Hello,

We sell novelty toys online and want an infrared remote-control tarantula for children of eight and over. It should startle people: large, dark and hairy-looking, with eight legs that move as it runs, two feelers and glowing red eyes. We plan 100,000 a year.

It works with our own two-button 38 kHz handset, so it needs just two commands, forward and turn, from up to 8 m away indoors. We want at least 0.4 m/s on hard floors and flat mats. It should turn round within a 450 mm circle. Power is 4.5 V from three AAA cells, which the customer fits.

Most of our returns are toys that arrive broken or die in the first week. It must come out of the box complete, with nothing to assemble, and survive a 0.8 m drop in its carton. Ready to run, it may take up 260 x 260 mm and stand 85 mm high, and weigh no more than 250 g with cells. A fingertip pressing 10 N down or sideways on the end of any leg or feeler must not break it. Driving it against a wall with the button held must not burn it out.

It has to pass EN 71-1 and EN IEC 62115. The batteries must be reachable only with a tool, and nothing small may come loose when they are changed.

It will sell at about 20 euros, so we need it at 5.50 euros ex works, without cells and handset.

Our manufacturer is a general toy factory. It has moulding, spraying, pad printing, ultrasonic welding, sewing and assembly lines, and buys in springs, die castings, turned and headed metal parts, stampings, motors, circuit boards, fasteners and packaging.

Please send us a proposal.

The designer's answer:

**What the child and the parcel ask**

The toy carries only itself, about 2 N with cells. Rolling on a hard floor takes perhaps 5% of that, 0.1 N. The hard load is the 10 N fingertip: on a leg that reaches 95 mm beyond its root it makes nearly 1 N m, far more than anything the drive produces. So the leg roots are sized by hands, and the gears by a stalled motor.

**Legs that only seem to run**

Real walking loses early. At five steps a second, 0.4 m/s needs an 80 mm stride from each leg, with joints that carry weight. Small wheels under the body do the running instead, and the legs rock up and down, clear of the floor. At their lowest the first feet are about 11 mm up and the fourth about 5 mm.

**One motor, two commands**

Two motors, one per side, would steer both ways. They would also add 17 g, a second gear train and a second driver, for a command the handset doesn't have. I use one motor and let its direction choose.

The two front wheels sit in a turret that swings 90° between stops, in a round well 32 mm across. Only the left wheel is driven, 11 mm off the turret's axis; the right one runs loose. Running forward, the wheel's pull and the gear reaction hold the turret at its straight-ahead stop. When the motor reverses, they swing it to the other stop, and the wheels pull the head sideways round the rear axle, 66 mm behind. The forward stop is trimmed 0.5° to the left against the one-sided pull.

The farthest first foot is about 195 mm from the middle of the rear axle, so the toy turns in a 390 mm circle.

**Fitting it under a spider's back**

Three cells lie side by side in a bay 33.6 mm wide under the abdomen, above the rear wheels' pins. A flat-sided size 130 motor lies on the bay's roof, shaft forward. Putting the cells behind the motor would carry them back to about 121 mm from the turret, past the tail, with their weight behind the rear axle and the drive wheels unloaded. Stacked, motor and gearbox cover end 43 mm above the floor, well under the 74 mm back. The board lies behind the motor, next to the tail window.

**From 10,500 rpm to half a metre a second**

A 16 mm wheel rolls 50.3 mm a turn, so 0.4 m/s needs 477 rpm. With the motor at 10,500 rpm loaded, the ratio may not exceed 22. I take 34/10 x 42/10 x 15/12 = 17.85, which gives 588 rpm and 0.49 m/s.

The motor's best working torque of 0.6 mN m becomes 0.6 x 17.85 x 0.65 = 7 mN m at the axle, or 0.87 N at the tyre. That is ample against 0.1 N of rolling drag; tyre grip sets the limit. With a quarter of the weight, 0.5 N, on the driven wheel, that takes a friction of only 0.2. Stalled, the axle sees 28 mN m.

All teeth are module 0.5. Crown gears turn both corners, because the pinion's place along its shaft matters less than with bevels. In every mesh acetal meets PA6, which wears better than either against itself. Crown gear and idler turn on 2 mm steel pins, the cam gear on a spigot of the lower shell, all greased.

**A cam for eight legs**

Each leg rocks on a moulded cross pin. Its cranked tail reaches inward under a ring on the 64-tooth cam gear, and the leg's weight holds the tail up. The ring has two smooth lobes and turns at 150 rpm, so each leg lifts five times a second through about 7°, some 12 mm at a first foot. Eight cranks would do the same with eight more links to fit.

With 10 N down on a first foot, the lever is 94.5 mm outside the pin and 14.5 mm inside, so the tail pushes the cam up with 65 N. A rib in the gearbox cover backs the cam. The 6 mm neck sees 945 N mm / 27 mm³ = 35 MPa in bending, besides some twist from the forward-set foot, and the slimmer tail about 40 MPa. ABS yields at little more. So this stays open: tail and neck must be thickened before release. Sideways, the neck sees about 10 x 90 / 27 = 33 MPa at the rim, and the ribs beside it aren't worked out yet.

The feelers are fixed. Each has a 7.4 x 4.4 mm tab held between the shells, which sees about 10 x 50 / 24 = 21 MPa in bending, or 12 MPa sideways, besides some twist.

**Fur, eyes and a window**

Fibre flocking means adhesive, a further process and fluff in the gears. A matt black coat over etched, hair-grained mouldings is cheaper. The grain isn't in the model yet; its depth must suit the draft. One red polystyrene piece forms both eyes, with a 3 mm lamp in the foot of each. The tail window is dark polycarbonate that passes infrared, and the receiver stands close behind it.

**What the moulds ask**

At 100,000 a year, moulds pay for every plastic piece. The shells are ABS with 1.5 mm walls and 0.75° of draft, and everything in them faces up or down, so their tools need no slides. The limbs are open below, which keeps them light and their walls thin; they part on a curved line at their widest. The rear wheels' pins need sideways holes. I put those in the battery door, so that two slides go into a small tool and none into the chassis.

The turret is acetal, for its clips and running faces. Shafts and wheel pins are cold-headed steel: the head retains, and a step on each of the two shafts stops a pressed gear, without turning. Tyres are TPE, and the battery contacts nickel-plated phosphor bronze strip. Motor, switch, lamps, gear pins and screws are bought.

**Wires, closing up and new batteries**

The plus lead runs through a slide switch in the belly to the board. Two leads go to the motor and two to the lamps. The lamp leads are long enough to lay the shells side by side, and two forks under the head's roof keep them off the gears.

Assembly builds up on the lower shell:

- The centre shaft and its pinion go through the open turret, and the turret goes up into its well.
- Cam gear and idler follow. The main gear is pressed on with the shaft's head on an anvil, and holds the turret in place.
- Axle and wheels go in from below, and the cap clips on.
- Each leg hooks its tail under the cam and drops into its seat.
- Motor, crown gear, cover and board follow. The leads are soldered and both directions tried.
- The top shell closes everything with seven screws.

The customer undoes one screw, necked so that it stays in the door. The door brings the rear wheels with it.

**Against the brief**

- Size: met, about 230 x 222 x 74 mm of 260 x 260 x 85.
- Mass: met by estimate, about 170 g of 250 with cells; loads are reckoned for 200 g.
- Speed: met by calculation on a hard floor with fresh cells, 0.49 m/s against 0.4.
- Turning circle: met, 390 mm of 450. It turns only clockwise, and a full turn takes under a second, so the child must tap the button.
- Supply: met, three AAA cells, 4.5 V.
- Floors: met for hard floors. On flat mats, drag and the tyres' sinking have still to be measured. The turret's cap clears the floor by only 2.1 mm, so carpet stops it.
- 8 m range: to be tested. From ahead, the signal must reach the tail by reflection. If too little does, a second receiver must face forward.
- 10 N on a limb: to be tested; the first legs have almost no reserve, and need thicker tails and necks first.
- Stalled motor: to be tested. A resettable fuse trips at 0.6 A, below the 0.8 A stall current. Weaker cells may stall it below the trip, so measure its heat there.
- Complete out of the box: met, apart from the cells.
- 0.8 m carton drop: to be tested, with the limbs supported in a tray that isn't drawn yet.
- First week's life: to be tested. An hour's running lifts each leg 18,000 times, and the wear of pins, tails and motor brushes isn't known.
- Battery access: met, with one captive screw.
- EN 71-1 and EN IEC 62115: to be tested. No limb would bear an abuse load of 70 N across its end, so a market that asks for one needs stronger roots.
- 5.50 euros: not costed. One motor, the matt coat, headed shafts and slide-free shells serve it.

design.py (build123d, millimetres) builds the pieces and their assembly, and ends with product, the parts list, where each made piece names the folder of its shop programs. Its other words: bodies: what moves as one, the first standing still; joins: how the copies of a body hold; joints: a tree, each at 0 in the pose drawn; holds_by: the pair that keeps a setting, or hand, or load; stops: copies that meet at the end of a range; couples: gears, screws, belts and cables; followers: pushed along until they touch; rolls: how it runs on the floor; cables: drawn only; order: each copy with the way it comes from, and how far; show: about six seconds of the product at work; along: threaded on before the wire is fixed; yearly: how many are made in a year; spec: the ratings, loads, sizes and flows of such a product; turn: leaves its place by turning; drives: what moves each axis. Part 1 of 2:

FILE: design.py
"""Infrared remote-control tarantula. It faces -y, its left is +x, and the turret's axis is the z axis."""

import math
from bisect import bisect
from functools import cache
from itertools import accumulate

from build123d import *


# ---------------------------------------------------------------- the skin
WALL = 1.5
DRAFT = 0.75
LEAD = 0.3  # lead-in chamfer of bores and pegs
SEAM_HEAD, SEAM_TAIL = 21, 33  # height of the seam between the shells
RAMP_FROM, RAMP_TO = 28, 58  # it climbs over the waist
BODY = [  # y, half width, belly, back, fullness above and below the seam, depth of the head's dimple
    (-31, 0, 21, 21, 2.5, 3, 0),
    (-29, 14, 11, 44, 2.5, 3.5, 0),
    (-25, 20.5, 8, 51.5, 2.5, 4.2, 0.8),
    (-18, 26, 6.5, 57, 2.5, 4.8, 2),
    (-10, 29.5, 6.5, 59, 2.5, 5, 3.8),
    (0, 31, 6.5, 59, 2.5, 5, 3.8),
    (8, 31, 6.5, 57.5, 2.5, 5, 2),
    (16, 29.5, 6.5, 55.5, 2.5, 4.8, 0.5),
    (24, 26.5, 6.5, 53, 2.4, 4.4, 0),
    (31, 23.5, 6.5, 59.5, 2.1, 4, 0),
    (37, 25.5, 6.5, 65.5, 2.1, 3.5, 0),
    (44, 30.5, 6.5, 70, 2.2, 3.1, 0),
    (54, 35, 6, 73, 2.2, 2.8, 0),
    (65, 38, 6, 74, 2.2, 2.6, 0),
    (75, 38, 7, 72, 2.2, 2.6, 0),
    (85, 35, 10, 67, 2.2, 2.6, 0),
    (95, 28.5, 15.5, 59.5, 2.2, 2.4, 0),
    (102, 20, 21, 51.5, 2.2, 2.2, 0),
    (106, 11.5, 26, 43.5, 2.1, 2.1, 0),
    (108, 0, 33, 33, 2, 2, 0),
]
DIMPLE_HALF = 6.5
FANG_X = 6.6
FANG = [  # z, half width, front y, back y
    (11, 0, -38, -38), (12.5, 3.6, -41.5, -34.5), (15, 5.5, -43, -31), (18, 6.9, -43.5, -26.5), (21, 7.6, -43.8, -23),
    (26, 7.4, -43, -22.9), (31, 7.1, -41.5, -22.8), (36, 6.6, -39, -22.7), (41, 5.5, -35, -22.6), (45, 3.8, -30.5, -22.5), (47, 0, -24, -24),
]
TAIL_TAB = [(26, 0, 101, 101), (28.5, 6.5, 97, 108.5), (33, 8.3, 96, 110.7), (37.5, 6.8, 97, 108.5), (40.5, 0, 101, 101)]
SCALLOPS = {"palp": 30.3, "first": 29.9, "second": 29, "third": 30.4, "fourth": 34.2}  # a hollow in the belly's edge under each limb: way out from the turret's axis
SCALLOP_Z, SCALLOP_R, SCALLOP_DEEP, SCALLOP_SLOPE = 10, 20, 1.4, 42

LIMB_WALL, PALP_WALL = 1.6, 2.5
THIGH_WALL, THIGH_TAPER = 3, 20  # a leg's wall is thicker where the neck joins it, and thins out over this length
LIMBS = {  # bearing from straight ahead; then, at rest: way out from the turret's axis, way to the rear, height, half thickness
    "first": (56, [(37.5, 0, 18, 5.3), (51, -0.5, 31.5, 5.3), (70, -5.5, 46.5, 5.4), (83, -12.5, 44.5, 5.2), (105, -25.5, 35, 5.3), (116.5, -36, 19.5, 4.6), (121.5, -41, 15.5, 5.2), (125.5, -45.5, 15, 3.8)]),
    "second": (82, [(37.5, 0, 18, 5.2), (49, 1, 33, 5.4), (59, 1, 41.5, 5.6), (71, -0.5, 39, 5.1), (85, -3, 32, 5.2), (94.5, -6, 16.5, 4.8), (101.5, -6.5, 12.5, 5.3), (107.5, -6, 10.5, 3.6)]),
    "third": (108, [(39, 0, 17.5, 5.3), (51.5, 0, 29, 5.5), (64.5, -1, 38, 5.5), (77, -1.5, 34.5, 5.2), (90, 0, 27.5, 5.1), (105.5, 2.5, 14, 4.8), (112, 3.5, 12, 5.5), (118.5, 4.5, 11, 3.7)]),
    "fourth": (135, [(43, 0, 17.5, 5), (55.5, -1.5, 30.5, 5.2), (68, -1, 40.5, 5.1), (82.5, -2, 36.5, 5.3), (96.5, -2.5, 30.5, 4.9), (105.5, -4, 16, 4.7), (112.5, -3.5, 10.5, 5.2), (117.5, -2.5, 8, 3.6)]),
    "palp": (34, [(37, 0, 22, 4.7), (43, -4, 27.5, 5), (51, -8.5, 34, 4.7), (58.5, -13, 30, 4.9), (69.5, -20, 25, 4.7), (76.5, -24.5, 17.5, 4.3), (81, -27.5, 16, 4.9), (85, -30, 17, 4.2)]),
}
LEGS = ("first", "second", "third", "fourth")
SIDES = {"left": 1, "right": -1}

EYE_X, EYE_Y, EYE_Z, EYE_D = 5.7, -24, 50.2, 3.9  # where each eye comes through the skin
EYE_SLOPE, EYE_BALL, EYE_SUNK = 50, 4.3, 2.8
WINDOW_HALF, WINDOW_FROM, WINDOW_TO, WINDOW_Z = 8, 101.5, 105, 43.5  # infrared window in the tail
WINDOW_RIBS, WINDOW_RIB_PITCH, WINDOW_RIB_W, WINDOW_RIB_RISE = 7, 2, 0.9, 0.5

# ---------------------------------------------------------------- leg roots and cam
PIVOT_R, PIVOT_Z, PIVOT_D, PIVOT_LONG, PIVOT_PLAY = 27, 19.2, 3.4, 9.6, 0.2  # each leg rocks on a cross pin inside the head's rim
NECK_R = 3
TIP_R, TIP_Z, TIP_BALL = 12.5, 25.2, 1.7  # the tail's tip, with the leg at rest
TAIL = [(TIP_R, 0, TIP_Z, TIP_BALL), (16, 0, 23.9, 2), (20, 0, 23.1, 2.4), (22.7, 0, 21.6, 2.55), (26.3, 0, PIVOT_Z, NECK_R), (28.3, 0, PIVOT_Z, NECK_R)]  # a crank from the pin to the cam
RIB_GAP, RIB, RIB_FROM, LOW_RIB_FROM = 2 * NECK_R + 0.5, 1.2, 23.5, 22  # a pair of ribs in each shell takes the pin
NOTCH_LOW, NOTCH_HIGH = 15, 24
ROOT_FULLNESS = [(TIP_BALL, 2, 2), (2.5, 3, 3)]  # by half thickness, above and below: a ball at the tip, a little squarer at the neck
CAM_IN, CAM_OUT, CAM_BOW = 11.2, 13.2, 42  # the cam ring's edge is bowed to this radius, which gives two smooth lobes and 7 degrees at the legs
CAM_REACH = CAM_BOW + TIP_BALL + 0.02  # from the bow's axis to a tip's centre
CAM_AXIS_Z = TIP_Z + math.sqrt(CAM_REACH**2 - TIP_R**2)
PALP_PEG_R, PALP_PEG_D, PALP_TAB_W, PALP_TAB_T, PALP_TAB_Z = 24.5, 2.4, 7.4, 4.4, 19.8

# ---------------------------------------------------------------- gearing
MODULE, BACKLASH = 0.5, 0.05
MOTOR_TEETH, CROWN_TEETH, SPUR_TEETH, IDLER_TEETH, MAIN_TEETH, SHAFT_TEETH, AXLE_TEETH = 10, 34, 10, 32, 42, 12, 15
RATIO = CROWN_TEETH / MOTOR_TEETH * MAIN_TEETH / SPUR_TEETH * AXLE_TEETH / SHAFT_TEETH  # 17.85: 10,500 rpm give 590 at the wheel, 0.49 m/s
CAM_TEETH = 64  # 2.5 turns and 5 steps a second; the legs' weight keeps their tails on the cam up to 7 steps
CAM_PINION_TEETH = MAIN_TEETH + IDLER_TEETH - CAM_TEETH
IDLER_Y = MODULE * (MAIN_TEETH + IDLER_TEETH) / 2
CROWN_Y = IDLER_Y + MODULE * (IDLER_TEETH + SPUR_TEETH) / 2
GEAR_Z, GEAR_FACE, GEAR_WEB = 27.6, 2.5, 1.2  # the cam gear
UPPER_Z, UPPER_FACE, UPPER_HUB = 30.5, 2, 0.5  # main gear and idler, above it
IDLER_SEAT_Z, CROWN_SEAT_Z = GEAR_Z - 0.7, UPPER_Z - 0.6
SPIGOT_D, SPIGOT_FROM, SPIGOT_TO, JOURNAL_D = 5, 24.1, 30.2, 4.2  # the cam gear turns on a spigot of the chassis, the main gear's hub in the cover
SHAFT_D, SHAFT_END_D, RUNNING_PLAY, KNURL_GRIP = 2, 1.5, 0.1, 0.08  # centre shaft and axle step down to a shoulder, on which a pressed gear stops
RUNNING_D, PRESSED_D, PRESSED_END_D = SHAFT_D + RUNNING_PLAY, SHAFT_D - KNURL_GRIP, SHAFT_END_D - KNURL_GRIP
END_PLAY, CROWN_PLAY = 0.05, 0.15  # at each thrust face that a gear is pushed against; a crown gear backs out of its mesh by this much
RELIEF_DEEP, RELIEF_D, RELIEF_W, CAM_GATE_R = 0.55, 4.6, 1.6, 5.2  # the stub of a gear's gate runs in a relief of the piece above it
SHAFT_HEAD_D, SHAFT_HEAD_H = 3.4, 0.7
SHAFT_FROM, SHAFT_TO = 11, 36.6  # the centre shaft, from under its head
PIN_SEAT_D, GEAR_PIN, IDLER_PIN_Z, CROWN_PIN_Z = 1.97, 16, 19.3, 24.5  # both pins are pressed home in the chassis, and the cover steadies their tops

# ---------------------------------------------------------------- turret and wheels
WHEEL_D = 16
AXLE_Z = WHEEL_D / 2
TYRE_W, TYRE_BORE, FRONT_WHEEL_X = 2.8, 12, 11
TYRE_KEYS, TYRE_KEY_W = 6, 1.4  # ribs on the rim, in grooves of the tyre
AXLE_HALF, HUB_CAP = 12.5, 0.9  # the drive wheel's blind bore stops on the axle's end
HUB_GAP = 0.3  # between a wheel's hub and the turret
WELL_R, WELL_Z, WELL_LIP_Z = 16, 18, 5.4  # the round well in the belly
TURRET_R, TURRET_HALF, TURRET_LOW, TURRET_HIGH, TURRET_WALL = 12.6, 8.8, 6.9, 16.2, 1.4
TURRET_HUB_D, BEARING_Z, TURRET_SWING = 5.4, 22.8, 90
FIN_T, FIN_R, STOP_R, STOP_Z = 1.4, 15.3, 13.3, 14.8
TURRET_TRIM = 0.5  # degrees to the left at the forward stop, against the one-sided pull of the driven wheel
CLIP_Y, CLIP_W, CLIP_T, CLIP_BARB, CLIP_Z, CLIP_ROOM, CAP_T = 8.8, 4, 1.2, 0.5, 7.5, 0.15, 1.3  # the barbs end inside the cap
CAP_RIM, CAP_RIM_FROM, CAP_RIM_Z, DRUM_WALL, RIDGE_R, AXLE_HUB_D = 1, 5.7, 8.8, 0.9, 3.3, 4
REAR_X, REAR_Y, REAR_W = 22, 66, 2.8
WHEEL_PIN, WHEEL_BOSS_D, WHEEL_BOSS_X = 10, 4.8, 20.4
WHEEL_PIN_X = REAR_X + REAR_W / 2 + 0.15  # under its head, when its tip is on the hole's floor

# ---------------------------------------------------------------- battery bay
CELL_D, CELL_L, CELL_PIP, CELL_PITCH, CELL_Z = 10.3, 44.3, 1.2, 11, 19.3  # IEC LR03 (AAA), 10.5 x 44.5 at most
STRIP, LEAF_BEND_R, LEAF_ANGLE, LEAF_L, LEAF_W, LEAF_Z = 0.25, 0.6, 170, 5.8, 5, 14.8
LEAF_FREE = 6.5  # degrees that a leaf stands further open without a cell: 0.65 mm and 2 N, enough for cells of 43.5 to 44.5
PLATE_W, PLATE_LOW, TANG_W, END_TANG_X, TANG_SLOT = 9, 17, 3, -3, 1
TANG_BEND_R, TANG_ANGLE, TANG_L, TANG_HOLE_FROM_END, TANG_HOLE_D = 0.3, 105, 3.2, 1.5, 0.9  # the tang is bent over the bay's wall after fitting
CONTACT_DEEP = (STRIP + LEAF_BEND_R) * (1 - math.cos(math.radians(LEAF_ANGLE))) + LEAF_L * math.sin(math.radians(LEAF_ANGLE))
OVERTRAVEL, SHOULDER_Z = 0.4, 21.6  # shoulders stop a cell before its leaf takes a set, and keep a flat end off a plus leaf
SIGN_L, SIGN_W, SIGN_H, SIGN_IN = 5, 1, 0.25, 9  # the plus and minus signs in the bay's roof
BAY_HALF, BAY_FROM, BAY_Z = 16.8, 38, 24.8
BAY_TO = BAY_FROM + CELL_L + 2 * CONTACT_DEEP
BAY_ROOF = BAY_Z + 1.4
TANG_TOP = BAY_ROOF + math.radians(TANG_ANGLE) * (TANG_BEND_R + STRIP / 2) + TANG_L  # while it is straight
DOOR_RIM, DOOR_Z, DOOR_GAP, DOOR_SLIDE = 1.4, 17.4, 0.25, 1.8  # the door slides its tabs out clear of the contacts
DOOR_HALF, DOOR_FROM, DOOR_TO = BAY_HALF + DOOR_RIM, BAY_FROM - DOOR_RIM, BAY_TO + DOOR_SLIDE + DOOR_RIM
TONGUE_W, TONGUE_Z, DOOR_SEAT_Z = 7.4, 10.6, 9.1
TAB_X, TAB_W, TAB_L, TAB_Z, TAB_T = 3.6, 3.6, 1.5, 15.6, 1.2
SWITCH_X, SWITCH_Y, SWITCH_Z = -22.8, 47, 16.4  # its top face, which looks down
SWITCH_L, SWITCH_W, SWITCH_H, SWITCH_TRAVEL, SWITCH_PITCH = 8.5, 3.7, 3.5, 2, 2.5
LEVER_L, LEVER_X, LEVER_Y = 4, 2, 1.5
KNOB_L, KNOB_W, KNOB_H, KNOB_LIP, KNOB_LIP_T = 4.2, 3.8, 6.9, 1, 1  # its lip keeps it in
KNOB_Z, KNOB_SLIDE = SWITCH_Z - 0.2, (KNOB_L + SWITCH_TRAVEL) / 2 + 0.25

# ---------------------------------------------------------------- motor, cover, board and lamp
MOTOR_D, MOTOR_FLATS, MOTOR_L, MOTOR_CAP, MOTOR_SHAFT, MOTOR_BOSS_D, MOTOR_BOSS_H, MOTOR_TAG_X = 20.1, 15.1, 25, 5, 9, 6.1, 1.6, 6.6  # size 130
MOTOR_Y, MOTOR_Z = 46, BAY_ROOF + MOTOR_FLATS / 2  # its front face
PINION_L = 4.5  # it is pressed on flush with the shaft's end
CROWN_HUB_Z, CROWN_BACK_Z = 38.6, MOTOR_Z + MODULE * (MOTOR_TEETH / 2 + 1.25) + GEAR_WEB
COVER_WALL, COVER_R, COVER_HALF, COVER_Z, COVER_LOW = 1.3, 17, 10.2, 26.5, UPPER_Z + UPPER_FACE + UPPER_HUB + 2 * END_PLAY
COVER_HIGH, COVER_STEP_Y, COVER_END = MOTOR_Z + MOTOR_FLATS / 2 + 0.03, 18.8, 65
COVER_EARS = [(5.4, -21.1, COVER_Z), (14.2, 25.6, COVER_Z), (-14.2, 25.6, COVER_Z), (-15.8, 60, MOTOR_Z)]
COVER_SOCKETS, SOCKET_OUT_D, SOCKET_DEEP = COVER_EARS[:2], 6.6, 1.5  # these two ears nest on their bosses, and locate the cover
WAIST_WEB = (15.5, 28)  # ties each middle ear's boss to the shell screw's boss beside it
BOARD_W, BOARD_L, BOARD_T, BOARD_Y, BOARD_Z = 26, 24, 1.2, 89.5, 39
BOARD_HOLES, BOARD_HOLE_D = [(-9.5, -8.5), (9.5, 8.5)], 2.6
WIRE_PADS = {"supply": (-11, 2.6), "motor": (-1.8, -10.2), "lamp": (11, -9.5)}  # the first of two holes, on the board
PAD_PITCH = 3.6
LENS_Z, LENS_T, LENS_PEGS = 41, 1.3, [(7, -14), (-7, -14)]
LAMP_SOCKET_D, LAMP_BOSS_D, LAMP_LEAD_PITCH = 3.1, 5.4, 2.5
WIRE_CLIPS, WIRE_D = [(-6, 48.5), (24, 46.5)], 1  # y and foot of two forks under the head's roof, which keep the lamps' leads off the gears
WINDOW_PEGS, PEG_D = [(8.5, 97), (-8.5, 97)], 2
DOWELS, DOWEL_D = [(35.2, 66), (-35.2, 66), (26.9, 94), (-26.9, 94)], 1.6  # pins on the chassis' rim, sockets in the top shell

# ---------------------------------------------------------------- screws: 2.3 self-tappers
SCREW_D, SCREW_HEAD_D, PILOT_D, CLEAR_D, BOSS_D, COUNTERBORE_D, GRIP = 2.3, 4.4, 1.9, 2.6, 4.7, 4.9, 5.5
PILOT_DEEP, PILOT_DRAFT, LONG_SCREW, SHORT_SCREW = 12, 0.6, 12, 8  # each has two diameters of full thread in the plastic
DOOR_SCREW, DOOR_SCREW_NECK_D, DOOR_SCREW_NECK = 10, 1.6, 2.5  # captive: its thread is driven through a pilot hole in the door, in which its neck then turns freely
SHELL_SCREWS = [(0, -27.3, SEAM_HEAD), *((s * x, y, z) for x, y, z in ((23.4, 2, SEAM_HEAD), (17.5, 31.5, SEAM_HEAD), (25.4, 83, SEAM_TAIL)) for s in (1, -1))]  # x, y, height of the joint


# ---------------------------------------------------------------- sculpted bodies
def eased(rows, count, sized=4, round_ends=False):
    """count + 1 rows at even steps, on curves that pass through the given rows and never overshoot them."""
    steps = [math.hypot(b[0] - a[0], max(abs(v - u) for u, v in zip(a[1:sized], b[1:sized]))) for a, b in zip(rows, rows[1:])]
    rates = [[(v - u) / h for u, v in zip(a, b)] for a, b, h in zip(rows, rows[1:], steps)]
    slopes = [rates[0], *([2 * p * q / (p + q) if p * q > 0 else 0 for p, q in zip(a, b)] for a, b in zip(rates, rates[1:])), rates[-1]]
    if round_ends:
        slopes[0], slopes[-1] = [0, *rates[0][1:]], [0, *rates[-1][1:]]
    starts, out = [0, *accumulate(steps)], []
    for i in range(count + 1):
        s = starts[-1] * i / count
        k = min(bisect(starts, s), len(steps)) - 1
        t, h = (s - starts[k]) / steps[k], steps[k]
        out.append([(1 + 2 * t) * (1 - t) ** 2 * a + t * (1 - t) ** 2 * h * p + t * t * (3 - 2 * t) * b + t * t * (t - 1) * h * q for a, b, p, q in zip(rows[k], rows[k + 1], slopes[k], slopes[k + 1])])
    return out


def row_at(rows, place):
    """The row whose first size is place; beyond the ends, the end row."""
    k = min(max(bisect(rows, place, key=lambda row: row[0]), 1), len(rows) - 1)
    t = min(max((place - rows[k - 1][0]) / (rows[k][0] - rows[k - 1][0]), 0), 1)
    return [u + (v - u) * t for u, v in zip(rows[k - 1], rows[k])]


def spaced(rows, step, sized=4):
    """Of many close rows, those that lie a step apart, and closer where the width changes fast."""
    run = [0, *accumulate(math.hypot(b[0] - a[0], 1.5 * (b[1] - a[1]), *(0.6 * (v - u) for u, v in zip(a[2:sized], b[2:sized]))) for a, b in zip(rows, rows[1:]))]
    count, table = max(round(run[-1] / step), 10), [[s, *row] for s, row in zip(run, rows)]
    return [row_at(table, run[-1] * k / count)[1:] for k in range(count + 1)]


def inset(rows, wall):
    """Close rows (place, half width, low, high, ...) of a body with round ends, one wall further in."""
    fine = eased(rows, 1500, round_ends=True)
    lines = []
    for i, way in ((1, 1), (2, -1), (3, 1)):
        line = []
        for a, p, b in zip(fine, fine[1:], fine[2:]):
            along, across = b[0] - a[0], b[i] - a[i]
            length = math.hypot(along, across) * way
            point = (p[0] + wall * across / length, p[i] - wall * along / length)
            if point[0] > fine[0][0] + wall and (not line or point[0] > line[-1][0]):
                line.append(point)
        lines.append(line)
    first, last = fine[0][0], fine[-1][0]
    places = [first + wall + (row[0] - first) * (1 - 2 * wall / (last - first)) for row in fine]
    inner = [[s, *(row_at(line, s)[1] for line in lines), *row_at(fine, s)[4:]] for s in places]
    return [row for row in inner if row[1] > 0.7 and row[3] - row[2] > 1.4]


def oval(half, low, mid, high, n_above, n_below, count, lean=0.0):
    """Points (across, up) evenly round a section that is widest at mid. n: 2 an ellipse, 5 nearly square."""
    fine = []
    for k in range(241):
        c, s = math.sin(k * math.pi / 240), -math.cos(k * math.pi / 240)
        n, reach = (n_above, high - mid) if s > 0 else (n_below, mid - low)
        r = (abs(c) ** n + abs(s) ** n) ** (-1 / n)
        fine.append((r * c * (half - min(lean * reach, half / 4) * abs(r * s)), mid + r * s * reach))
    table = [[s, *p] for s, p in zip([0, *accumulate(map(math.dist, fine, fine[1:]))], fine)]
    side = [row_at(table, table[-1][0] * k / count)[1:] for k in range(count + 1)]
    return side + [(-u, v) for u, v in side[-2:0:-1]]


def ring(points):
    return Wire([Edge.make_spline([Vector(p) for p in points], periodic=True, parameters=list(range(len(points) + 1)))])


def seam_z(y):
    return row_at([(RAMP_FROM, SEAM_HEAD), (RAMP_TO, SEAM_TAIL)], y)[1]


def trunk(wall):
    """Head, waist and abdomen in one loft."""
    sections = []
    for y, half, low, high, above, below, dimple in spaced(inset(BODY, wall), 4.5):
        mid = sum(seam_z(y + k) for k in range(-4, 5)) / 9
        points = oval(half, low, mid, high, above, below, 22, 0.02)
        sections.append(ring([(x, y, z - dimple * math.exp(-((x / DIMPLE_HALF) ** 2)) * (z > mid)) for x, z in points]))
    return Solid.make_loft(sections)


def lobe(rows, x, n, wall):
    """A fang or the tail's tab: level sections, one above the other."""
    return Solid.make_loft([ring([(x + v, (y0 + y1) / 2 - u, z) for u, v in oval((y1 - y0) / 2, -half, 0, half, n, n, 10)]) for z, half, y0, y1 in spaced(inset(rows, wall), 2.2)])


def scallops(wall):
    slope, back = math.radians(SCALLOP_SLOPE), SCALLOP_R - SCALLOP_DEEP
    balls = {limb: Pos(out + back * math.cos(slope), 0, SCALLOP_Z - back * math.sin(slope)) * Solid.make_sphere(SCALLOP_R + wall) for limb, out in SCALLOPS.items()}
    return [turned_to(limb, side) * ball for limb, ball in balls.items() for side in SIDES]


@cache
def skin(wall=0.0):
    """The outside of the body; with a wall, the room inside it."""
    fang = lobe(FANG, FANG_X, 2, wall)
    return trunk(wall).cut(*scallops(wall)).fuse(fang).fuse(fang.mirror(Plane.YZ)).fuse(lobe(TAIL_TAB, 0, 3.5, wall)).solid()


def beyond_seam(way, shift=0.0):
    """All that lies above (1) or below (-1) the seam."""
    line = [(y, seam_z(y) + shift) for y in (-70, RAMP_FROM, RAMP_TO, 135)] + [(135, 30 + 80 * way), (-70, 30 + 80 * way)]
    return Solid.extrude(Face(Wire.make_polygon([(-70, y, z) for y, z in line])), (140, 0, 0))


# ---------------------------------------------------------------- limbs
def course(nodes):
    """A limb's centre line as close rows: way along it in plan, x, y, z, half thickness."""
    fine = eased(nodes, 500, sized=3)
    run = accumulate((math.dist(a[:2], b[:2]) for a, b in zip(fine, fine[1:])), initial=nodes[0][0])
    return [[s, *row] for s, row in zip(run, fine)]


def across(line, s):
    """The upright plane across a centre line at s; the line runs on straight past its ends."""

    def spot(s):
        end, near = (line[0], line[1]) if s < line[0][0] else (line[-1], line[-2])
        if line[0][0] <= s <= line[-1][0]:
            return Vector(row_at(line, s)[1:3])
        return Vector(end[1:3]) + (Vector(near[1:3]) - Vector(end[1:3])) * ((s - end[0]) / (near[0] - end[0]))

    ahead = (spot(s + 5) - spot(s - 5)).normalized()
    return Plane(spot(s), x_dir=(-ahead.Y, ahead.X, 0), z_dir=ahead)


def waist_z(line, s):
    """Height at which the limb is widest, and its mould parts."""
    return sum(row_at(line, s + k / 5)[3] for k in range(-6, 7)) / 13


def limb_rows(line, wall, step):
    """Rows (s, half width, low, high) of the room that a ball sweeps along the line."""
    first, last, rows = line[0][0] - line[0][4] + wall + 0.03, line[-1][0] + line[-1][4] - wall - 0.03, []
    for k in range(401):
        s = first + (last - first) * (1 - math.cos(k * math.pi / 400)) / 2
        cuts = [(z, math.sqrt((r - wall) ** 2 - (s - at) ** 2)) for at, _, _, z, r in line if abs(s - at) < r - wall]
        rows.append((s, max(h for _, h in cuts), min(z - h for z, h in cuts), max(z + h for z, h in cuts)))
    return spaced(rows, step)


def limb_body(line, step=2.2, fullness=((0, 2, 4), (6, 2, 4)), deep=0.82, seam=0):
    """Round above; below it is fuller and less deep, which leaves blunt lips beside the channel."""
    sections = []
    for s, half, low, high in limb_rows(line, 0, step):
        plane, mid = across(line, s), min(max(waist_z(line, s), low + half / 2), high - half / 2)
        points = oval(half, mid - deep * (mid - low), mid, high, *row_at(fullness, half)[1:], 12, 0.02)
        sections.append(ring([plane.from_local_coords(tuple(p)) for p in points[seam:] + points[:seam]]))
    return Solid.make_loft(sections)


def limb_channel(line, wall, more_at_root=0):
    """The channel that is open under a limb."""
    sections, outside = [], limb_rows(line, 0, 1)
    tapered = [[s, x, y, z, r - more_at_root * max(1 - (s - line[0][0]) / THIGH_TAPER, 0)] for s, x, y, z, r in line]
    for s, half, _, high in limb_rows(tapered, wall, 2.2):
        plane, mid, foot = across(line, s), min(waist_z(line, s), high - half), row_at(outside, s)[2] - 1.5
        leg = [(half + 0.03 * (mid - foot) * k / 3, mid + (foot - mid) * k / 3) for k in (3, 2, 1)]
        side = leg + [(half * math.cos(a), mid + (high - mid) * math.sin(a)) for a in (k * math.pi / 8 for k in range(4))]
        points = [plane.from_local_coords(p) for p in side + [(0, high)] + [(-u, v) for u, v in side[::-1]]]
        sections.append(Wire([Edge.make_spline(points, parameters=[0, 2, 4, *range(6, 15), 16, 18, 20]), Edge.make_line(points[-1], points[0])]))
    return Solid.make_loft(sections)


def turned_to(limb, side):
    """From a limb's own frame, x outward, to its place round the head."""
    return Rot(0, 0, SIDES[side] * LIMBS[limb][0] - 90)


def root_course(limb):
    """Tail and neck, which runs level and deep into the ball of the thigh."""
    out, _, z, r = LIMBS[limb][1][0]
    return course([*TAIL, (out - r, 0, z + 1, NECK_R), (out - r + 2, 0, z + 1, NECK_R)])


@cache
def make_limb(limb, side):
    line = course(LIMBS[limb][1])
    with BuildPart() as part:
        add(limb_body(line))
        if limb == "palp":
            with BuildSketch(Plane.XY.offset(PALP_TAB_Z)):  # the tab that the shells shut in
                SlotCenterPoint(((PALP_PEG_R + line[0][0]) / 2 - 0.5, 0), (PALP_PEG_R, 0), PALP_TAB_W)
                with Locations((PALP_PEG_R, 0)):
                    Circle(PALP_PEG_D / 2 + 0.08, mode=Mode.SUBTRACT)
            extrude(amount=PALP_TAB_T)
        else:
            add(limb_body(root_course(limb), 1.1, ROOT_FULLNESS, 1, 2))
            with Locations((PIVOT_R, 0, PIVOT_Z)):
                Cylinder(PIVOT_D / 2, PIVOT_LONG, rotation=(90, 0, 90))
        add(limb_channel(line, LIMB_WALL, THIGH_WALL - LIMB_WALL) if limb in LEGS else limb_channel(line, PALP_WALL), mode=Mode.SUBTRACT)
        if side == "right":
            mirror(about=Plane.XZ, mode=Mode.REPLACE)
    return part.part


def leg_lift(limb, cam=0):
    """Degrees by which the cam lifts a leg; as drawn its lobes point straight ahead and straight back."""
    arm, rise, lift = PIVOT_R - TIP_R, TIP_Z - PIVOT_Z, 0
    for _ in range(30):
        aside = (PIVOT_R - arm * math.cos(lift) - rise * math.sin(lift)) * math.sin(math.radians(LIMBS[limb][0] - cam))
        high = PIVOT_Z - arm * math.sin(lift) + rise * math.cos(lift)
        lift += (high - CAM_AXIS_Z + math.sqrt(CAM_REACH**2 - aside**2)) / arm
    return math.degrees(lift)


def limb_place(limb, side):
    lift = leg_lift(limb) if limb in LEGS else 0
    return turned_to(limb, side) * Pos(PIVOT_R, 0, PIVOT_Z) * Rot(0, -lift, 0) * Pos(-PIVOT_R, 0, -PIVOT_Z)


# ---------------------------------------------------------------- drafted features
def growth(root, tip):
    return abs(tip - root) * math.tan(math.radians(DRAFT))


def post(x, y, root, tip, d):
    """A drafted boss or bore, d across at its tip."""
    return Solid.make_cone(d / 2 + growth(root, tip), d / 2, abs(tip - root), Plane((x, y, root), z_dir=(0, 0, tip - root)))


def pilot(x, y, mouth, floor, d=PILOT_D):
    """A cored hole, d across at its mouth."""
    deep = abs(floor - mouth)
    return Solid.make_cone(d / 2, d / 2 - deep * math.tan(math.radians(PILOT_DRAFT)), deep, Plane((x, y, mouth), z_dir=(0, 0, floor - mouth)))


def pin(x, y, low, high, d):
    return Solid.make_cylinder(d / 2, high - low, Plane((x, y, low)))


def lead_in(x, y, mouth, floor, d):
    """The chamfer at a hole's mouth."""
    return Solid.make_cone(d / 2 + LEAD, d / 2 - LEAD, 2 * LEAD, Plane((x, y, mouth), z_dir=(0, 0, floor - mouth)))


def bore(x, y, mouth, floor, d):
    """A straight hole with a lead-in."""
    return pin(x, y, min(mouth, floor), max(mouth, floor), d).fuse(lead_in(x, y, mouth, floor, d))


def relief(y, face, d=RELIEF_D):
    """A shallow recess in a face that looks down on a gear's gate."""
    return post(0, y, face, face + RELIEF_DEEP, d)


def pointed(upright, tip):
    """A pin or boss, chamfered at its tip."""
    return upright.chamfer(LEAD, None, [edge for edge in upright.edges().filter_by(GeomType.CIRCLE) if abs(edge.arc_center.Z - tip) < 0.01])


def peg(x, y, root, tip, d):
    return pointed(pin(x, y, min(root, tip), max(root, tip), d), tip)


def slab(x0, x1, y0, y1, root, tip, r=0.0):
    """A drafted rib, pad or pocket, with these sizes at its tip."""
    outlines = []
    for z, more in ((root, growth(root, tip)), (tip, 0)):
        face = Face.make_rect(abs(x1 - x0) + 2 * more, abs(y1 - y0) + 2 * more, Plane(((x0 + x1) / 2, (y0 + y1) / 2, z)))
        outlines.append((face.fillet_2d(r + more, face.vertices()) if r else face).outer_wire())
    return Solid.make_loft(outlines, ruled=True)


def block(x0, x1, y0, y1, z0, z1):
    return Solid.make_box(abs(x1 - x0), abs(y1 - y0), abs(z1 - z0), Plane((min(x0, x1), min(y0, y1), min(z0, z1))))


def rod(start, way, length, d):
    return Solid.make_cylinder(d / 2, length, Plane(start, z_dir=way))


def round_the_head(shapes, limbs=LEGS):
    return [turned_to(limb, side) * shape for limb in limbs for side in SIDES for shape in shapes]


def pivot_ribs(start, root, tip):
    return round_the_head([slab(start, 38, s * RIB_GAP / 2, s * (RIB_GAP / 2 + RIB), root, tip) for s in (1, -1)])


def rib_bridges():
    """In the chassis, the ribs of neighbouring legs are tied at their inner ends."""
    between = [(LIMBS[a][0] + LIMBS[b][0]) / 2 for a, b in zip(LEGS, LEGS[1:])]
    return [Rot(0, 0, s * bearing - 90) * slab(LOW_RIB_FROM + 0.6, LOW_RIB_FROM + 2.6, -1.4, 1.4, 5, SEAM_HEAD) for bearing in between for s in SIDES.values()]


def palp_braces():
    """A cross of ribs ties each palp's post to the wall and to the first leg's rib."""
    top = PALP_TAB_Z - 3
    return round_the_head([slab(PALP_PEG_R - RIB / 2, PALP_PEG_R + RIB / 2, -5.4, 5.4, 5, top), slab(PALP_PEG_R, 36, -RIB / 2, RIB / 2, 5, top + 1)], ["palp"])


def leg_notches(root, tip, wide):
    return round_the_head([slab(PIVOT_R, 39, -wide / 2, wide / 2, root, tip)])


def palp_notches(root, tip):
    half = PALP_TAB_W / 2 + 0.05
    return round_the_head([slab(PALP_PEG_R, 36, -half, half, root, tip)], ["palp"])


def palp_pegs():
    return [tuple((turned_to("palp", side) * Pos(PALP_PEG_R, 0)).position)[:2] for side in SIDES]


# ---------------------------------------------------------------- top shell
def top_notches():
    """Where legs and palps pass the rim."""
    return leg_notches(SEAM_HEAD - 2, NOTCH_HIGH, RIB_GAP + 0.2) + palp_notches(SEAM_HEAD - 2, PALP_TAB_Z + PALP_TAB_T + 0.05)


def window_prism(play):
    return slab(-WINDOW_HALF + play, WINDOW_HALF - play, WINDOW_FROM + play, WINDOW_TO - play, 35, 58, 1 - play)


def make_top_shell():
    tab_top = PALP_TAB_Z + PALP_TAB_T + 0.05
    with BuildPart() as shell:
        add(beyond_seam(1))
        add(skin(WALL), mode=Mode.SUBTRACT)
        add([rib & beyond_seam(1) for rib in pivot_ribs(RIB_FROM, 56, SEAM_HEAD)])
        add([post(x, y, 70, z, BOSS_D) for x, y, z in SHELL_SCREWS])
        add([post(x, y, 60, tab_top, PALP_PEG_D + 2.4) for x, y in palp_pegs()])
        add([post(x, y, 55, SEAM_TAIL, 3.8) for x, y in DOWELS])
        for pegs, z in ((LENS_PEGS, LENS_Z), (WINDOW_PEGS, WINDOW_Z + LENS_T)):  # posts for the eye lens and the window
            add([post(x, y, 65, z, 3.4) for x, y in pegs] + [peg(x, y, z, z - LENS_T - 0.5, PEG_D) for x, y in pegs])
        add([slab(-1.7, 1.7, y - 0.6, y + 0.6, 62, z) - block(-WIRE_D / 2, WIRE_D / 2, y - 2, y + 2, z - 1, z + 3) for y, z in WIRE_CLIPS])
        add(slab(-40, SWITCH_X - 0.8, SWITCH_Y - 0.7, SWITCH_Y + 0.7, 65, seam_z(SWITCH_Y) + 0.6))  # a rib on the wall
        add(slab(SWITCH_X - 3.6, SWITCH_X - 0.95, SWITCH_Y - 0.55, SWITCH_Y + 0.55, 33, SWITCH_Z + SWITCH_H + 0.1))  # its foot holds the switch down
        add([pilot(x, y, z, z + PILOT_DEEP) for x, y, z in SHELL_SCREWS], mode=Mode.SUBTRACT)
        add([pilot(x, y, tab_top, tab_top + 8, PALP_PEG_D + 0.2) + lead_in(x, y, tab_top, 60, PALP_PEG_D + 0.2) for x, y in palp_pegs()], mode=Mode.SUBTRACT)
        add([bore(x, y, SEAM_TAIL, SEAM_TAIL + 3, DOWEL_D + 0.2) for x, y in DOWELS], mode=Mode.SUBTRACT)
        add(top_notches(), mode=Mode.SUBTRACT)
        add([pin(s * EYE_X, EYE_Y, LENS_Z - 3, 60, EYE_D + 0.2) for s in (1, -1)] + [window_prism(0)], mode=Mode.SUBTRACT)
        add(skin(), mode=Mode.INTERSECT)
    return shell.part


def make_eye_lens():
    """One translucent red moulding. Each eye tops a light pipe, in whose foot a lamp stands and shines straight up it."""
    back, down = (EYE_SUNK * f(math.radians(EYE_SLOPE)) for f in (math.sin, math.cos))
    foot, dome = LENS_Z - LENS_T, LENS_Z + 1.5
    with BuildPart() as lens:
        with BuildSketch(Plane.XY.offset(foot)):
            for x, y in LENS_PEGS:
                eye = (math.copysign(EYE_X, x), EYE_Y)
                SlotCenterPoint(((x + eye[0]) / 2, (y + eye[1]) / 2), (x, y), LAMP_BOSS_D + 0.2)
            with Locations((0, EYE_Y + 5.5)):
                Rectangle(2 * EYE_X, 6.4)
            with Locations(*LENS_PEGS):
                Circle(PEG_D / 2 + 0.12, mode=Mode.SUBTRACT)
        extrude(amount=LENS_T)
        for x in (EYE_X, -EYE_X):
            ball = Solid.make_sphere(EYE_BALL, Plane((x, EYE_Y + back, EYE_Z - down)), 0, 90)
            add(post(x, EYE_Y, LENS_Z, EYE_Z + 3, EYE_D - 0.1) & ball.fuse(pin(x, EYE_Y + back, LENS_Z, EYE_Z - down, 2 * EYE_BALL)))
            add([pin(x, EYE_Y, LENS_Z, dome, LAMP_BOSS_D), Solid.make_cone(LAMP_BOSS_D / 2, EYE_D / 2 - 0.2, 2.6, Plane((x, EYE_Y, dome)))])
            add([bore(x, EYE_Y, foot, dome, LAMP_SOCKET_D), Solid.make_sphere(LAMP_SOCKET_D / 2, Plane((x, EYE_Y, dome)), 0, 90)], mode=Mode.SUBTRACT)  # socket for a 3 mm lamp
    return lens.part


def window_hollow():
    """The room behind the pane, between its two cheeks."""
    return slab(WALL - WINDOW_HALF, WINDOW_HALF - WALL, WINDOW_FROM - 1, WINDOW_TO + 1, 35, 58) & skin(WALL)


def make_tail_window():
    """A ribbed pane of even wall, close behind which the receiver stands."""
    ribs = [(k - (WINDOW_RIBS - 1) / 2) * WINDOW_RIB_PITCH for k in range(WINDOW_RIBS)]
    raised = window_prism(0.12) & Pos(0, 0, WINDOW_RIB_RISE) * skin()
    with BuildPart() as window:
        add(window_prism(0.12))
        add(skin(), mode=Mode.INTERSECT)
        add([raised & block(x - WINDOW_RIB_W / 2, x + WINDOW_RIB_W / 2, WINDOW_FROM, WINDOW_TO, WINDOW_Z, 58) for x in ribs])
        split(bisect_by=Plane.XY.offset(WINDOW_Z), keep=Keep.TOP)
        with BuildSketch(Plane.XY.offset(WINDOW_Z)):  # two ears
            for x, y in WINDOW_PEGS:
                root = (math.copysign(WINDOW_HALF - 2.5, x), WINDOW_FROM + 0.7)
                SlotCenterPoint(((x + root[0]) / 2, (y + root[1]) / 2), (x, y), 4.2)
            with Locations(*WINDOW_PEGS):
                Circle(PEG_D / 2 + 0.12, mode=Mode.SUBTRACT)
        extrude(amount=LENS_T)
        add(window_hollow(), mode=Mode.SUBTRACT)
    return window.part


# ---------------------------------------------------------------- chassis and door
def door_outline(more, top):
    """Door and tongue, so much larger all round."""
    tray = slab(-DOOR_HALF - more, DOOR_HALF + more, DOOR_FROM - more, DOOR_TO + more, 3, top, 1.5 + more)
    half = TONGUE_W / 2 + more
    return [tray, slab(-half, half, CROWN_Y - half - 3 * bool(more), DOOR_FROM + 5, 3, top - DOOR_Z + TONGUE_Z, half - 0.3)]


def tangs():
    """Where the contacts stand: name, place, and the tang's place on the plate."""
    front, rear = Pos(0, BAY_FROM), Pos(0, BAY_TO) * Rot(0, 0, 180)
    return [(kind, end * Pos(x, 0), tang) for kind, x, tang in (("bridge", CELL_PITCH / 2, 0), ("end", -CELL_PITCH, END_TANG_X)) for end in (front, rear)]


def bay_ends():
    """For each end of each cell: x, the wall's y, the way into the bay, and whether it is the plus end."""
    return [(k * CELL_PITCH, y, way, bool(k) == (way > 0)) for k in (-1, 0, 1) for y, way in ((BAY_FROM, 1), (BAY_TO, -1))]


def bay_fittings():
    """What hangs from the bay's roof: a shoulder above each leaf, and the sign of its pole."""
    fittings = []
    for x, y, way, plus in bay_ends():
        half, middle = CELL_PITCH / 2 + 0.5, y + way * SIGN_IN
        fittings.append(block(x - half, x + half, y + way * TANG_SLOT, y + way * (CONTACT_DEEP + CELL_PIP * plus - OVERTRAVEL), SHOULDER_Z, BAY_Z + 1))
        for long, wide in ((SIGN_L, SIGN_W), (SIGN_W, SIGN_L))[: 1 + plus]:
            fittings.append(block(x - long / 2, x + long / 2, middle - wide / 2, middle + wide / 2, BAY_Z - SIGN_H, BAY_Z + 1))
    return fittings


def belly_pockets():
    """All that opens to the underside."""
    stops = [slab(FIN_T / 2 + 0.02, 3, STOP_R, WELL_R + 2, WELL_Z + 1, STOP_Z), slab(-WELL_R - 2, -STOP_R, -3, -FIN_T / 2 - 0.02, WELL_Z + 1, STOP_Z)]
    well = post(0, 0, 3, WELL_Z, 2 * WELL_R).cut(*(TRIMMED * stop for stop in stops))
    bay = slab(-BAY_HALF, BAY_HALF, BAY_FROM, BAY_TO, DOOR_Z - 1, BAY_Z, 0.5).cut(*bay_fittings())
    wheel_bosses = [slab(s * DOOR_HALF, s * (WHEEL_BOSS_X + 1), REAR_Y - WHEEL_BOSS_D / 2 - 0.5, REAR_Y + WHEEL_BOSS_D / 2 + 0.5, 3, AXLE_Z + WHEEL_BOSS_D / 2 + 0.3) for s in (1, -1)]
    wheels = [slab(s * (REAR_X - 1.8), s * (REAR_X + 2.6), REAR_Y - WHEEL_D / 2 - 1.5, REAR_Y + WHEEL_D / 2 + 1.5, 3, 13.5, 1.5) for s in (1, -1)]
    switch = slab(SWITCH_X - KNOB_W / 2 - 0.2, SWITCH_X + KNOB_W / 2 + 0.2, SWITCH_Y - KNOB_SLIDE, SWITCH_Y + KNOB_SLIDE, 3, KNOB_Z - KNOB_LIP_T - 0.2, 0.6)
    screws = [post(x, y, 3, z - GRIP, COUNTERBORE_D) for x, y, z in SHELL_SCREWS]
    bearing = post(0, 0, WELL_Z - 1, BEARING_Z + 0.2, TURRET_HUB_D + 0.18).fuse(post(0, 0, BEARING_Z, SPIGOT_TO, SHAFT_D + 0.4), lead_in(0, 0, WELL_Z, BEARING_Z, TURRET_HUB_D + 0.2))
    return [well, bearing, bay, *door_outline(DOOR_GAP, DOOR_Z), *wheel_bosses, *wheels, switch, *screws, pilot(0, CROWN_Y, TONGUE_Z, DOOR_SEAT_Z + DOOR_SCREW + 1.5)]


def chassis_notches():
    return leg_notches(SEAM_HEAD + 2, NOTCH_LOW, RIB_GAP - 0.1) + palp_notches(SEAM_HEAD + 2, PALP_TAB_Z)


def pivot_seat():
    half, r = PIVOT_LONG / 2 + 0.15, (PIVOT_D + PIVOT_PLAY) / 2
    return rod((PIVOT_R, -half, PIVOT_Z), (0, 1, 0), 2 * half, 2 * r).fuse(block(PIVOT_R - r, PIVOT_R + r, -half, half, PIVOT_Z, SEAM_HEAD + 1))

def make_chassis():
    wall, peg_top = COVER_HALF + COVER_WALL, PALP_TAB_Z + PALP_TAB_T + 2.2
    with BuildPart() as chassis:
        add(beyond_seam(-1))
        add(skin(WALL), mode=Mode.SUBTRACT)
        add([post(0, 0, 3, WELL_Z + WALL, 2 * (WELL_R + WALL)), post(0, 0, WELL_Z, SPIGOT_FROM, TURRET_HUB_D + 3.2), pointed(post(0, 0, SPIGOT_FROM, SPIGOT_TO, SPIGOT_D), SPIGOT_TO)])
        add(door_outline(DOOR_GAP + 1.3, DOOR_Z + WALL))
        add(slab(-DOOR_HALF, DOOR_HALF, DOOR_FROM, BAY_TO + DOOR_RIM, DOOR_Z, BAY_ROOF, 1.5))
        add([slab(s * COVER_HALF, s * wall, BAY_FROM + 1, MOTOR_Y + MOTOR_L - MOTOR_CAP, BAY_Z, MOTOR_Z) for s in (1, -1)])  # the motor's cradle
        add(slab(-COVER_HALF - 0.5, COVER_HALF + 0.5, MOTOR_Y - 1.45, MOTOR_Y - 0.15, BAY_Z, MOTOR_Z))
        add(slab(-4, 4, MOTOR_Y + MOTOR_L + 0.1, MOTOR_Y + MOTOR_L + 1.4, BAY_Z, MOTOR_Z - 3.6))
        add(pivot_ribs(LOW_RIB_FROM, 5, SEAM_HEAD) + rib_bridges() + palp_braces())
        for x, y, z in SHELL_SCREWS:
            add([post(x, y, 3, z - GRIP + 1.1, COUNTERBORE_D + 2.4), post(x, y, z - GRIP, z, BOSS_D)])
        add([post(s * WAIST_WEB[0], WAIST_WEB[1], 3, SEAM_HEAD - GRIP + 0.8, 2.2) for s in (1, -1)])
        add([pointed(post(x, y, 3, z, BOSS_D), z) for x, y, z in COVER_EARS] + [post(x, BOARD_Y + y, 8, BOARD_Z, BOSS_D) for x, y in BOARD_HOLES])
        add([post(0, IDLER_Y, 3, IDLER_SEAT_Z - 0.1, 4.4), post(0, CROWN_Y, 3, CROWN_SEAT_Z - 0.1, BOSS_D), slab(-0.65, 0.65, IDLER_Y, CROWN_Y, 3, IDLER_SEAT_Z - 1)])  # the gear pins' posts, tied by a rib
        add([post(x, y, 15, SEAM_TAIL, 3.4) for x, y in DOWELS] + [peg(x, y, SEAM_TAIL, SEAM_TAIL + 2.2, DOWEL_D) for x, y in DOWELS])
        add(slab(SWITCH_X - SWITCH_W / 2 - 1.7, -DOOR_HALF + 0.5, SWITCH_Y - 5.8, SWITCH_Y + 5.8, 5, SWITCH_Z + 2.4))  # the switch's nest
        add(belly_pockets(), mode=Mode.SUBTRACT)
        add(chassis_notches(), mode=Mode.SUBTRACT)
        add([post(x, y, 5, PALP_TAB_Z, PALP_PEG_D + 1.6) for x, y in palp_pegs()] + [pointed(pilot(x, y, PALP_TAB_Z, peg_top, PALP_PEG_D), peg_top) for x, y in palp_pegs()])
        add(round_the_head([pivot_seat()]), mode=Mode.SUBTRACT)
        add([post(x, y, z + 0.5, z - GRIP - 0.5, CLEAR_D) for x, y, z in SHELL_SCREWS], mode=Mode.SUBTRACT)
        add([pilot(x, y, z, max(z - PILOT_DEEP, BAY_ROOF * (y > BAY_FROM))) for x, y, z in COVER_EARS], mode=Mode.SUBTRACT)
        add([pilot(x, BOARD_Y + y, BOARD_Z, BOARD_Z - PILOT_DEEP) for x, y in BOARD_HOLES], mode=Mode.SUBTRACT)
        add([bore(0, IDLER_Y, IDLER_SEAT_Z - 0.1, IDLER_PIN_Z, PIN_SEAT_D), bore(0, CROWN_Y, CROWN_SEAT_Z - 0.1, CROWN_PIN_Z, PIN_SEAT_D)], mode=Mode.SUBTRACT)
        add(rod((0, MOTOR_Y - 3, MOTOR_Z), (0, 1, 0), 4, MOTOR_BOSS_D + 0.1), mode=Mode.SUBTRACT)
        add([at * block(x - TANG_W / 2 - 0.1, x + TANG_W / 2 + 0.1, 0, TANG_SLOT, BAY_Z - 0.5, BAY_ROOF + 1) for _, at, x in tangs()], mode=Mode.SUBTRACT)
        add([slab(s * (TAB_X - TAB_W / 2 - 0.3), s * (TAB_X + TAB_W / 2 + 0.3), DOOR_TO + DOOR_GAP - 0.05, DOOR_TO + TAB_L + 0.9, DOOR_Z + 3, TAB_Z) for s in (1, -1)], mode=Mode.SUBTRACT)
        add(slab(SWITCH_X - SWITCH_W / 2 - 0.1, SWITCH_X + SWITCH_W / 2 + 0.1, SWITCH_Y - SWITCH_L / 2 - 0.1, SWITCH_Y + SWITCH_L / 2 + 0.1, SWITCH_Z + 4, SWITCH_Z), mode=Mode.SUBTRACT)
        add(slab(SWITCH_X - KNOB_W / 2 - 0.25, SWITCH_X + KNOB_W / 2 + KNOB_LIP + 0.2, SWITCH_Y - KNOB_SLIDE - 0.05, SWITCH_Y + KNOB_SLIDE + 0.05, SWITCH_Z + 4, KNOB_Z - KNOB_LIP_T - 0.2), mode=Mode.SUBTRACT)
        add(skin(), mode=Mode.INTERSECT)
        add(post(0, 0, 7.6, WELL_LIP_Z, 2 * WELL_R + 2.7) - post(0, 0, 3, WELL_Z, 2 * WELL_R))  # the lip round the well
    return chassis.part


def make_battery_door():
    """It carries the rear wheels, hooks in with two tabs and keeps its one screw captive."""
    with BuildPart() as door:
        add(door_outline(0, DOOR_Z))
        add(skin(), mode=Mode.INTERSECT)
        add(slab(-BAY_HALF, BAY_HALF, BAY_FROM, DOOR_TO - DOOR_RIM, DOOR_Z + 1, 6, 0.5) & skin(WALL), mode=Mode.SUBTRACT)
        add([slab(-BAY_HALF - 0.6, BAY_HALF + 0.6, y - 0.55, y + 0.55, 3, CELL_Z - 5.35) & skin(WALL / 2) for y in (BAY_FROM + 11, BAY_TO - 11)])  # the cells lie on these ribs
        for s in SIDES.values():
            add(rod((s * 11, REAR_Y, AXLE_Z), (s, 0, 0), WHEEL_BOSS_X - 11, WHEEL_BOSS_D))
            add(block(s * (TAB_X - TAB_W / 2), s * (TAB_X + TAB_W / 2), DOOR_TO - 0.5, DOOR_TO + TAB_L, TAB_Z, TAB_Z + TAB_T))
        add(wheel_pin_holes(), mode=Mode.SUBTRACT)
        add([post(0, CROWN_Y, 3, DOOR_SEAT_Z, COUNTERBORE_D), pin(0, CROWN_Y, 3, TONGUE_Z + 1, PILOT_D)], mode=Mode.SUBTRACT)
    return door.part


def wheel_pin_holes():
    """A pin that is pressed to its hole's floor leaves its wheel free."""
    hole = bore(0, 0, WHEEL_BOSS_X, WHEEL_PIN_X - WHEEL_PIN, PIN_SEAT_D).fuse(pin(0, 0, WHEEL_BOSS_X, 2 * WHEEL_BOSS_X, PIN_SEAT_D + 2 * LEAD))
    return [along_axle(0, s, REAR_Y) * hole for s in SIDES.values()]


# ---------------------------------------------------------------- gearbox cover
def cover_form(wall):
    """The keyhole shape: low over the main gear, high over crown gear and motor."""
    half, end = COVER_HALF + wall, COVER_END + 6 * (not wall)
    low = [post(0, 0, COVER_Z - 1, COVER_LOW + wall, 2 * (COVER_R + wall)), slab(-half, half, 5, COVER_STEP_Y + 5, COVER_Z - 1, COVER_LOW + wall)]
    return slab(-half, half, COVER_STEP_Y - wall, end, COVER_Z - 1, COVER_HIGH + wall).fuse(*low)


def below_cover(shift=0.0):
    line = [(-40, COVER_Z), (CROWN_Y, COVER_Z), (BAY_FROM - 2, MOTOR_Z), (90, MOTOR_Z), (90, 10), (-40, 10)]
    return Solid.extrude(Face(Wire.make_polygon([(-40, y, z + shift) for y, z in line])), (80, 0, 0))


def cover_sockets():
    return [bore(x, y, z - SOCKET_DEEP, z, BOSS_D + 0.1) for x, y, z in COVER_SOCKETS]


def make_gearbox_cover():
    journal_top, pad_y = COVER_LOW + COVER_WALL + 0.8, CROWN_Y + MODULE * CROWN_TEETH / 2
    backing = post(0, 0, COVER_LOW + 0.5, GEAR_Z + GEAR_FACE + 0.25, 2 * CAM_OUT) - post(0, 0, GEAR_Z, COVER_LOW + 1, 2 * CAM_OUT - 2.6) - pin(0, IDLER_Y, GEAR_Z, 40, MODULE * IDLER_TEETH + 2.4)
    with BuildPart() as cover:
        add(cover_form(COVER_WALL))
        for x, y, z in COVER_EARS:
            root = (x * 0.75, y * 0.75) if y < 0 else (math.copysign(COVER_HALF, x), y)
            with BuildSketch(Plane.XY.offset(z)):
                SlotCenterPoint(((x + root[0]) / 2, (y + root[1]) / 2), (x, y), SOCKET_OUT_D if (x, y, z) in COVER_SOCKETS else 5.4)
            extrude(amount=WALL)
        add([post(0, 0, COVER_LOW, journal_top, JOURNAL_D + 2.6), post(0, IDLER_Y, COVER_LOW, IDLER_PIN_Z + GEAR_PIN + 1.4, RELIEF_D + 1)])
        add(cover_form(0), mode=Mode.SUBTRACT)
        add(slab(-COVER_HALF - 0.5, COVER_HALF + 0.5, MOTOR_Y - 1.45, MOTOR_Y - 0.15, COVER_HIGH + 0.5, MOTOR_Z))
        add(post(0, CROWN_Y, COVER_HIGH + 0.5, CROWN_HUB_Z + CROWN_PLAY, 4.4))  # the crown gear's thrust face
        add(slab(-2, 2, pad_y - 0.6, pad_y + 0.6, COVER_HIGH + 0.5, CROWN_BACK_Z + CROWN_PLAY + END_PLAY))  # backs its rim over the pinion
        add(backing)  # backs the cam gear when a leg is forced down
        add(below_cover(), mode=Mode.SUBTRACT)
        add([pin(x, y, z - SOCKET_DEEP, z, SOCKET_OUT_D) for x, y, z in COVER_SOCKETS])
        add(cover_sockets(), mode=Mode.SUBTRACT)
        add(rod((0, MOTOR_Y - 3, MOTOR_Z), (0, 1, 0), 4, MOTOR_BOSS_D + 0.1), mode=Mode.SUBTRACT)
        add([pin(x, y, z - 1, z + 3, CLEAR_D) for x, y, z in COVER_EARS] + [pin(0, 0, COVER_Z, 45, JOURNAL_D + 0.15)], mode=Mode.SUBTRACT)
        add([*cover_pin_seats(), relief(IDLER_Y, COVER_LOW)], mode=Mode.SUBTRACT)
    return cover.part


def cover_pin_seats():
    """The idler pin's seat opens toward the crown gear, square to the load on it."""
    return [bore(0, y, mouth, foot + GEAR_PIN + 0.2, RUNNING_D) for y, mouth, foot in ((IDLER_Y, COVER_LOW + RELIEF_DEEP, IDLER_PIN_Z), (CROWN_Y, CROWN_HUB_Z + CROWN_PLAY, CROWN_PIN_Z))]


# ---------------------------------------------------------------- gears
def half_tooth(teeth, r):
    """Half the angle that an involute tooth of 20 degrees fills at radius r."""
    pressure = math.radians(20)
    here = math.acos(min(MODULE * teeth / 2 * math.cos(pressure) / r, 1))
    return (math.pi / 2 - BACKLASH / MODULE) / teeth + math.tan(pressure) - pressure - math.tan(here) + here


def spur(teeth, low, high):
    """A spur gear with a tooth on +y."""
    pitch = MODULE * teeth / 2
    root, tip, edges = pitch - 1.25 * MODULE, pitch + MODULE, []
    base = max(pitch * math.cos(math.radians(20)), root)
    at = lambda r, a: Vector(-r * math.sin(a), r * math.cos(a), low)
    for k in range(teeth):
        a, step = k * math.tau / teeth, math.tau / teeth
        up, down = ([at(r, a + s * half_tooth(teeth, r)) for r in (base, (base + tip) / 2, tip)] for s in (-1, 1))
        foot = half_tooth(teeth, base)
        edges += [Edge.make_three_point_arc(*up), Edge.make_line(up[2], down[2]), Edge.make_three_point_arc(*down[::-1]), Edge.make_line(at(root, a + foot), at(root, a + step - foot))]
        if base > root:
            edges += [Edge.make_line(at(root, a - foot), up[0]), Edge.make_line(down[0], at(root, a + foot))]
    return Solid.extrude(Face(Wire(edges)), (0, 0, high - low))


def crown_size(teeth, pinion):
    """Radius of a crown gear's disc, and how far its face lies from the pinion's axis."""
    return MODULE * teeth / 2 + 0.7 + teeth / 55, MODULE * (pinion / 2 + 1.25)


def crown(teeth, pinion):
    """A crown gear that faces down on a pinion whose axis lies at z = 0, with a gap on +y."""
    pitch, small = MODULE * teeth / 2, MODULE * pinion / 2
    (disc, root), sections = crown_size(teeth, pinion), []
    for r in (pitch, disc - 0.05):
        rolling = r * pinion / teeth
        flank = math.tan(math.acos(small * math.cos(math.radians(20)) / rolling))
        half = math.pi * r / teeth - rolling * half_tooth(pinion, rolling) - BACKLASH
        tip = max(small - 0.9 * MODULE, rolling - (half - 0.09) / flank)
        side = [(half + (z - rolling) * flank, z) for z in (tip, root + 0.02)]
        sections.append(Wire.make_polygon([(u, r, z) for u, z in side] + [(-u, r, z) for u, z in side[::-1]]))
    tooth = Solid.make_loft(sections, ruled=True)
    return pin(0, 0, root, root + GEAR_WEB, 2 * disc).fuse(*(Rot(0, 0, (k + 0.5) * 360 / teeth) * tooth for k in range(teeth)))


def make_pinion(teeth, length, hole):
    with BuildPart() as pinion:
        add(spur(teeth, 0, length))
        add(bore(0, 0, 0, length, hole), mode=Mode.SUBTRACT)
    return pinion.part


def make_motor_pinion():
    return make_pinion(MOTOR_TEETH, PINION_L, 1.95)


def make_shaft_pinion():
    return make_pinion(SHAFT_TEETH, TURRET_HIGH - TURRET_WALL - 0.2 - SHAFT_FROM, PRESSED_D)


def make_crown_gear():
    """Crown and small spur in one; its origin is on the motor's axis."""
    shoulder = UPPER_Z + UPPER_FACE + UPPER_HUB + 0.3 - MOTOR_Z
    with BuildPart() as gear:
        add(crown(CROWN_TEETH, MOTOR_TEETH))
        add(spur(SPUR_TEETH, CROWN_SEAT_Z - MOTOR_Z, shoulder))
        add([post(0, 0, 3.6, shoulder, 6.1), post(0, 0, 3.6, CROWN_HUB_Z - MOTOR_Z, 4.4)])
        add(bore(0, 0, CROWN_SEAT_Z - MOTOR_Z, CROWN_HUB_Z - MOTOR_Z, RUNNING_D), mode=Mode.SUBTRACT)
    return gear.part


def make_idler():
    """Its wheel drives the main gear, the pinion under it the cam gear."""
    with BuildPart() as gear:
        add(Rot(0, 0, 180 / IDLER_TEETH) * spur(IDLER_TEETH, 0, UPPER_FACE))
        add(Rot(0, 0, 180 / CAM_PINION_TEETH) * spur(CAM_PINION_TEETH, IDLER_SEAT_Z - UPPER_Z, 0))
        add(pin(0, 0, 0, UPPER_FACE + UPPER_HUB - 0.1, RELIEF_D + 1.8))
        add(bore(0, 0, IDLER_SEAT_Z - UPPER_Z, UPPER_FACE + UPPER_HUB, RUNNING_D), mode=Mode.SUBTRACT)
    return gear.part


def make_main_gear():
    """It is pressed down to the centre shaft's shoulder, and holds the turret in its well."""
    top = COVER_LOW + COVER_WALL + 0.8 - UPPER_Z
    with BuildPart() as gear:
        add(spur(MAIN_TEETH, 0, UPPER_FACE))
        add([pin(0, 0, 0, UPPER_FACE + UPPER_HUB, JOURNAL_D + 2), peg(0, 0, 0, top, JOURNAL_D)])
        add(bore(0, 0, 0, top, PRESSED_END_D), mode=Mode.SUBTRACT)
        add(relief(0, 0, 2 * CAM_GATE_R + RELIEF_W) - post(0, 0, RELIEF_DEEP, 0, 2 * CAM_GATE_R - RELIEF_W), mode=Mode.SUBTRACT)
    return gear.part
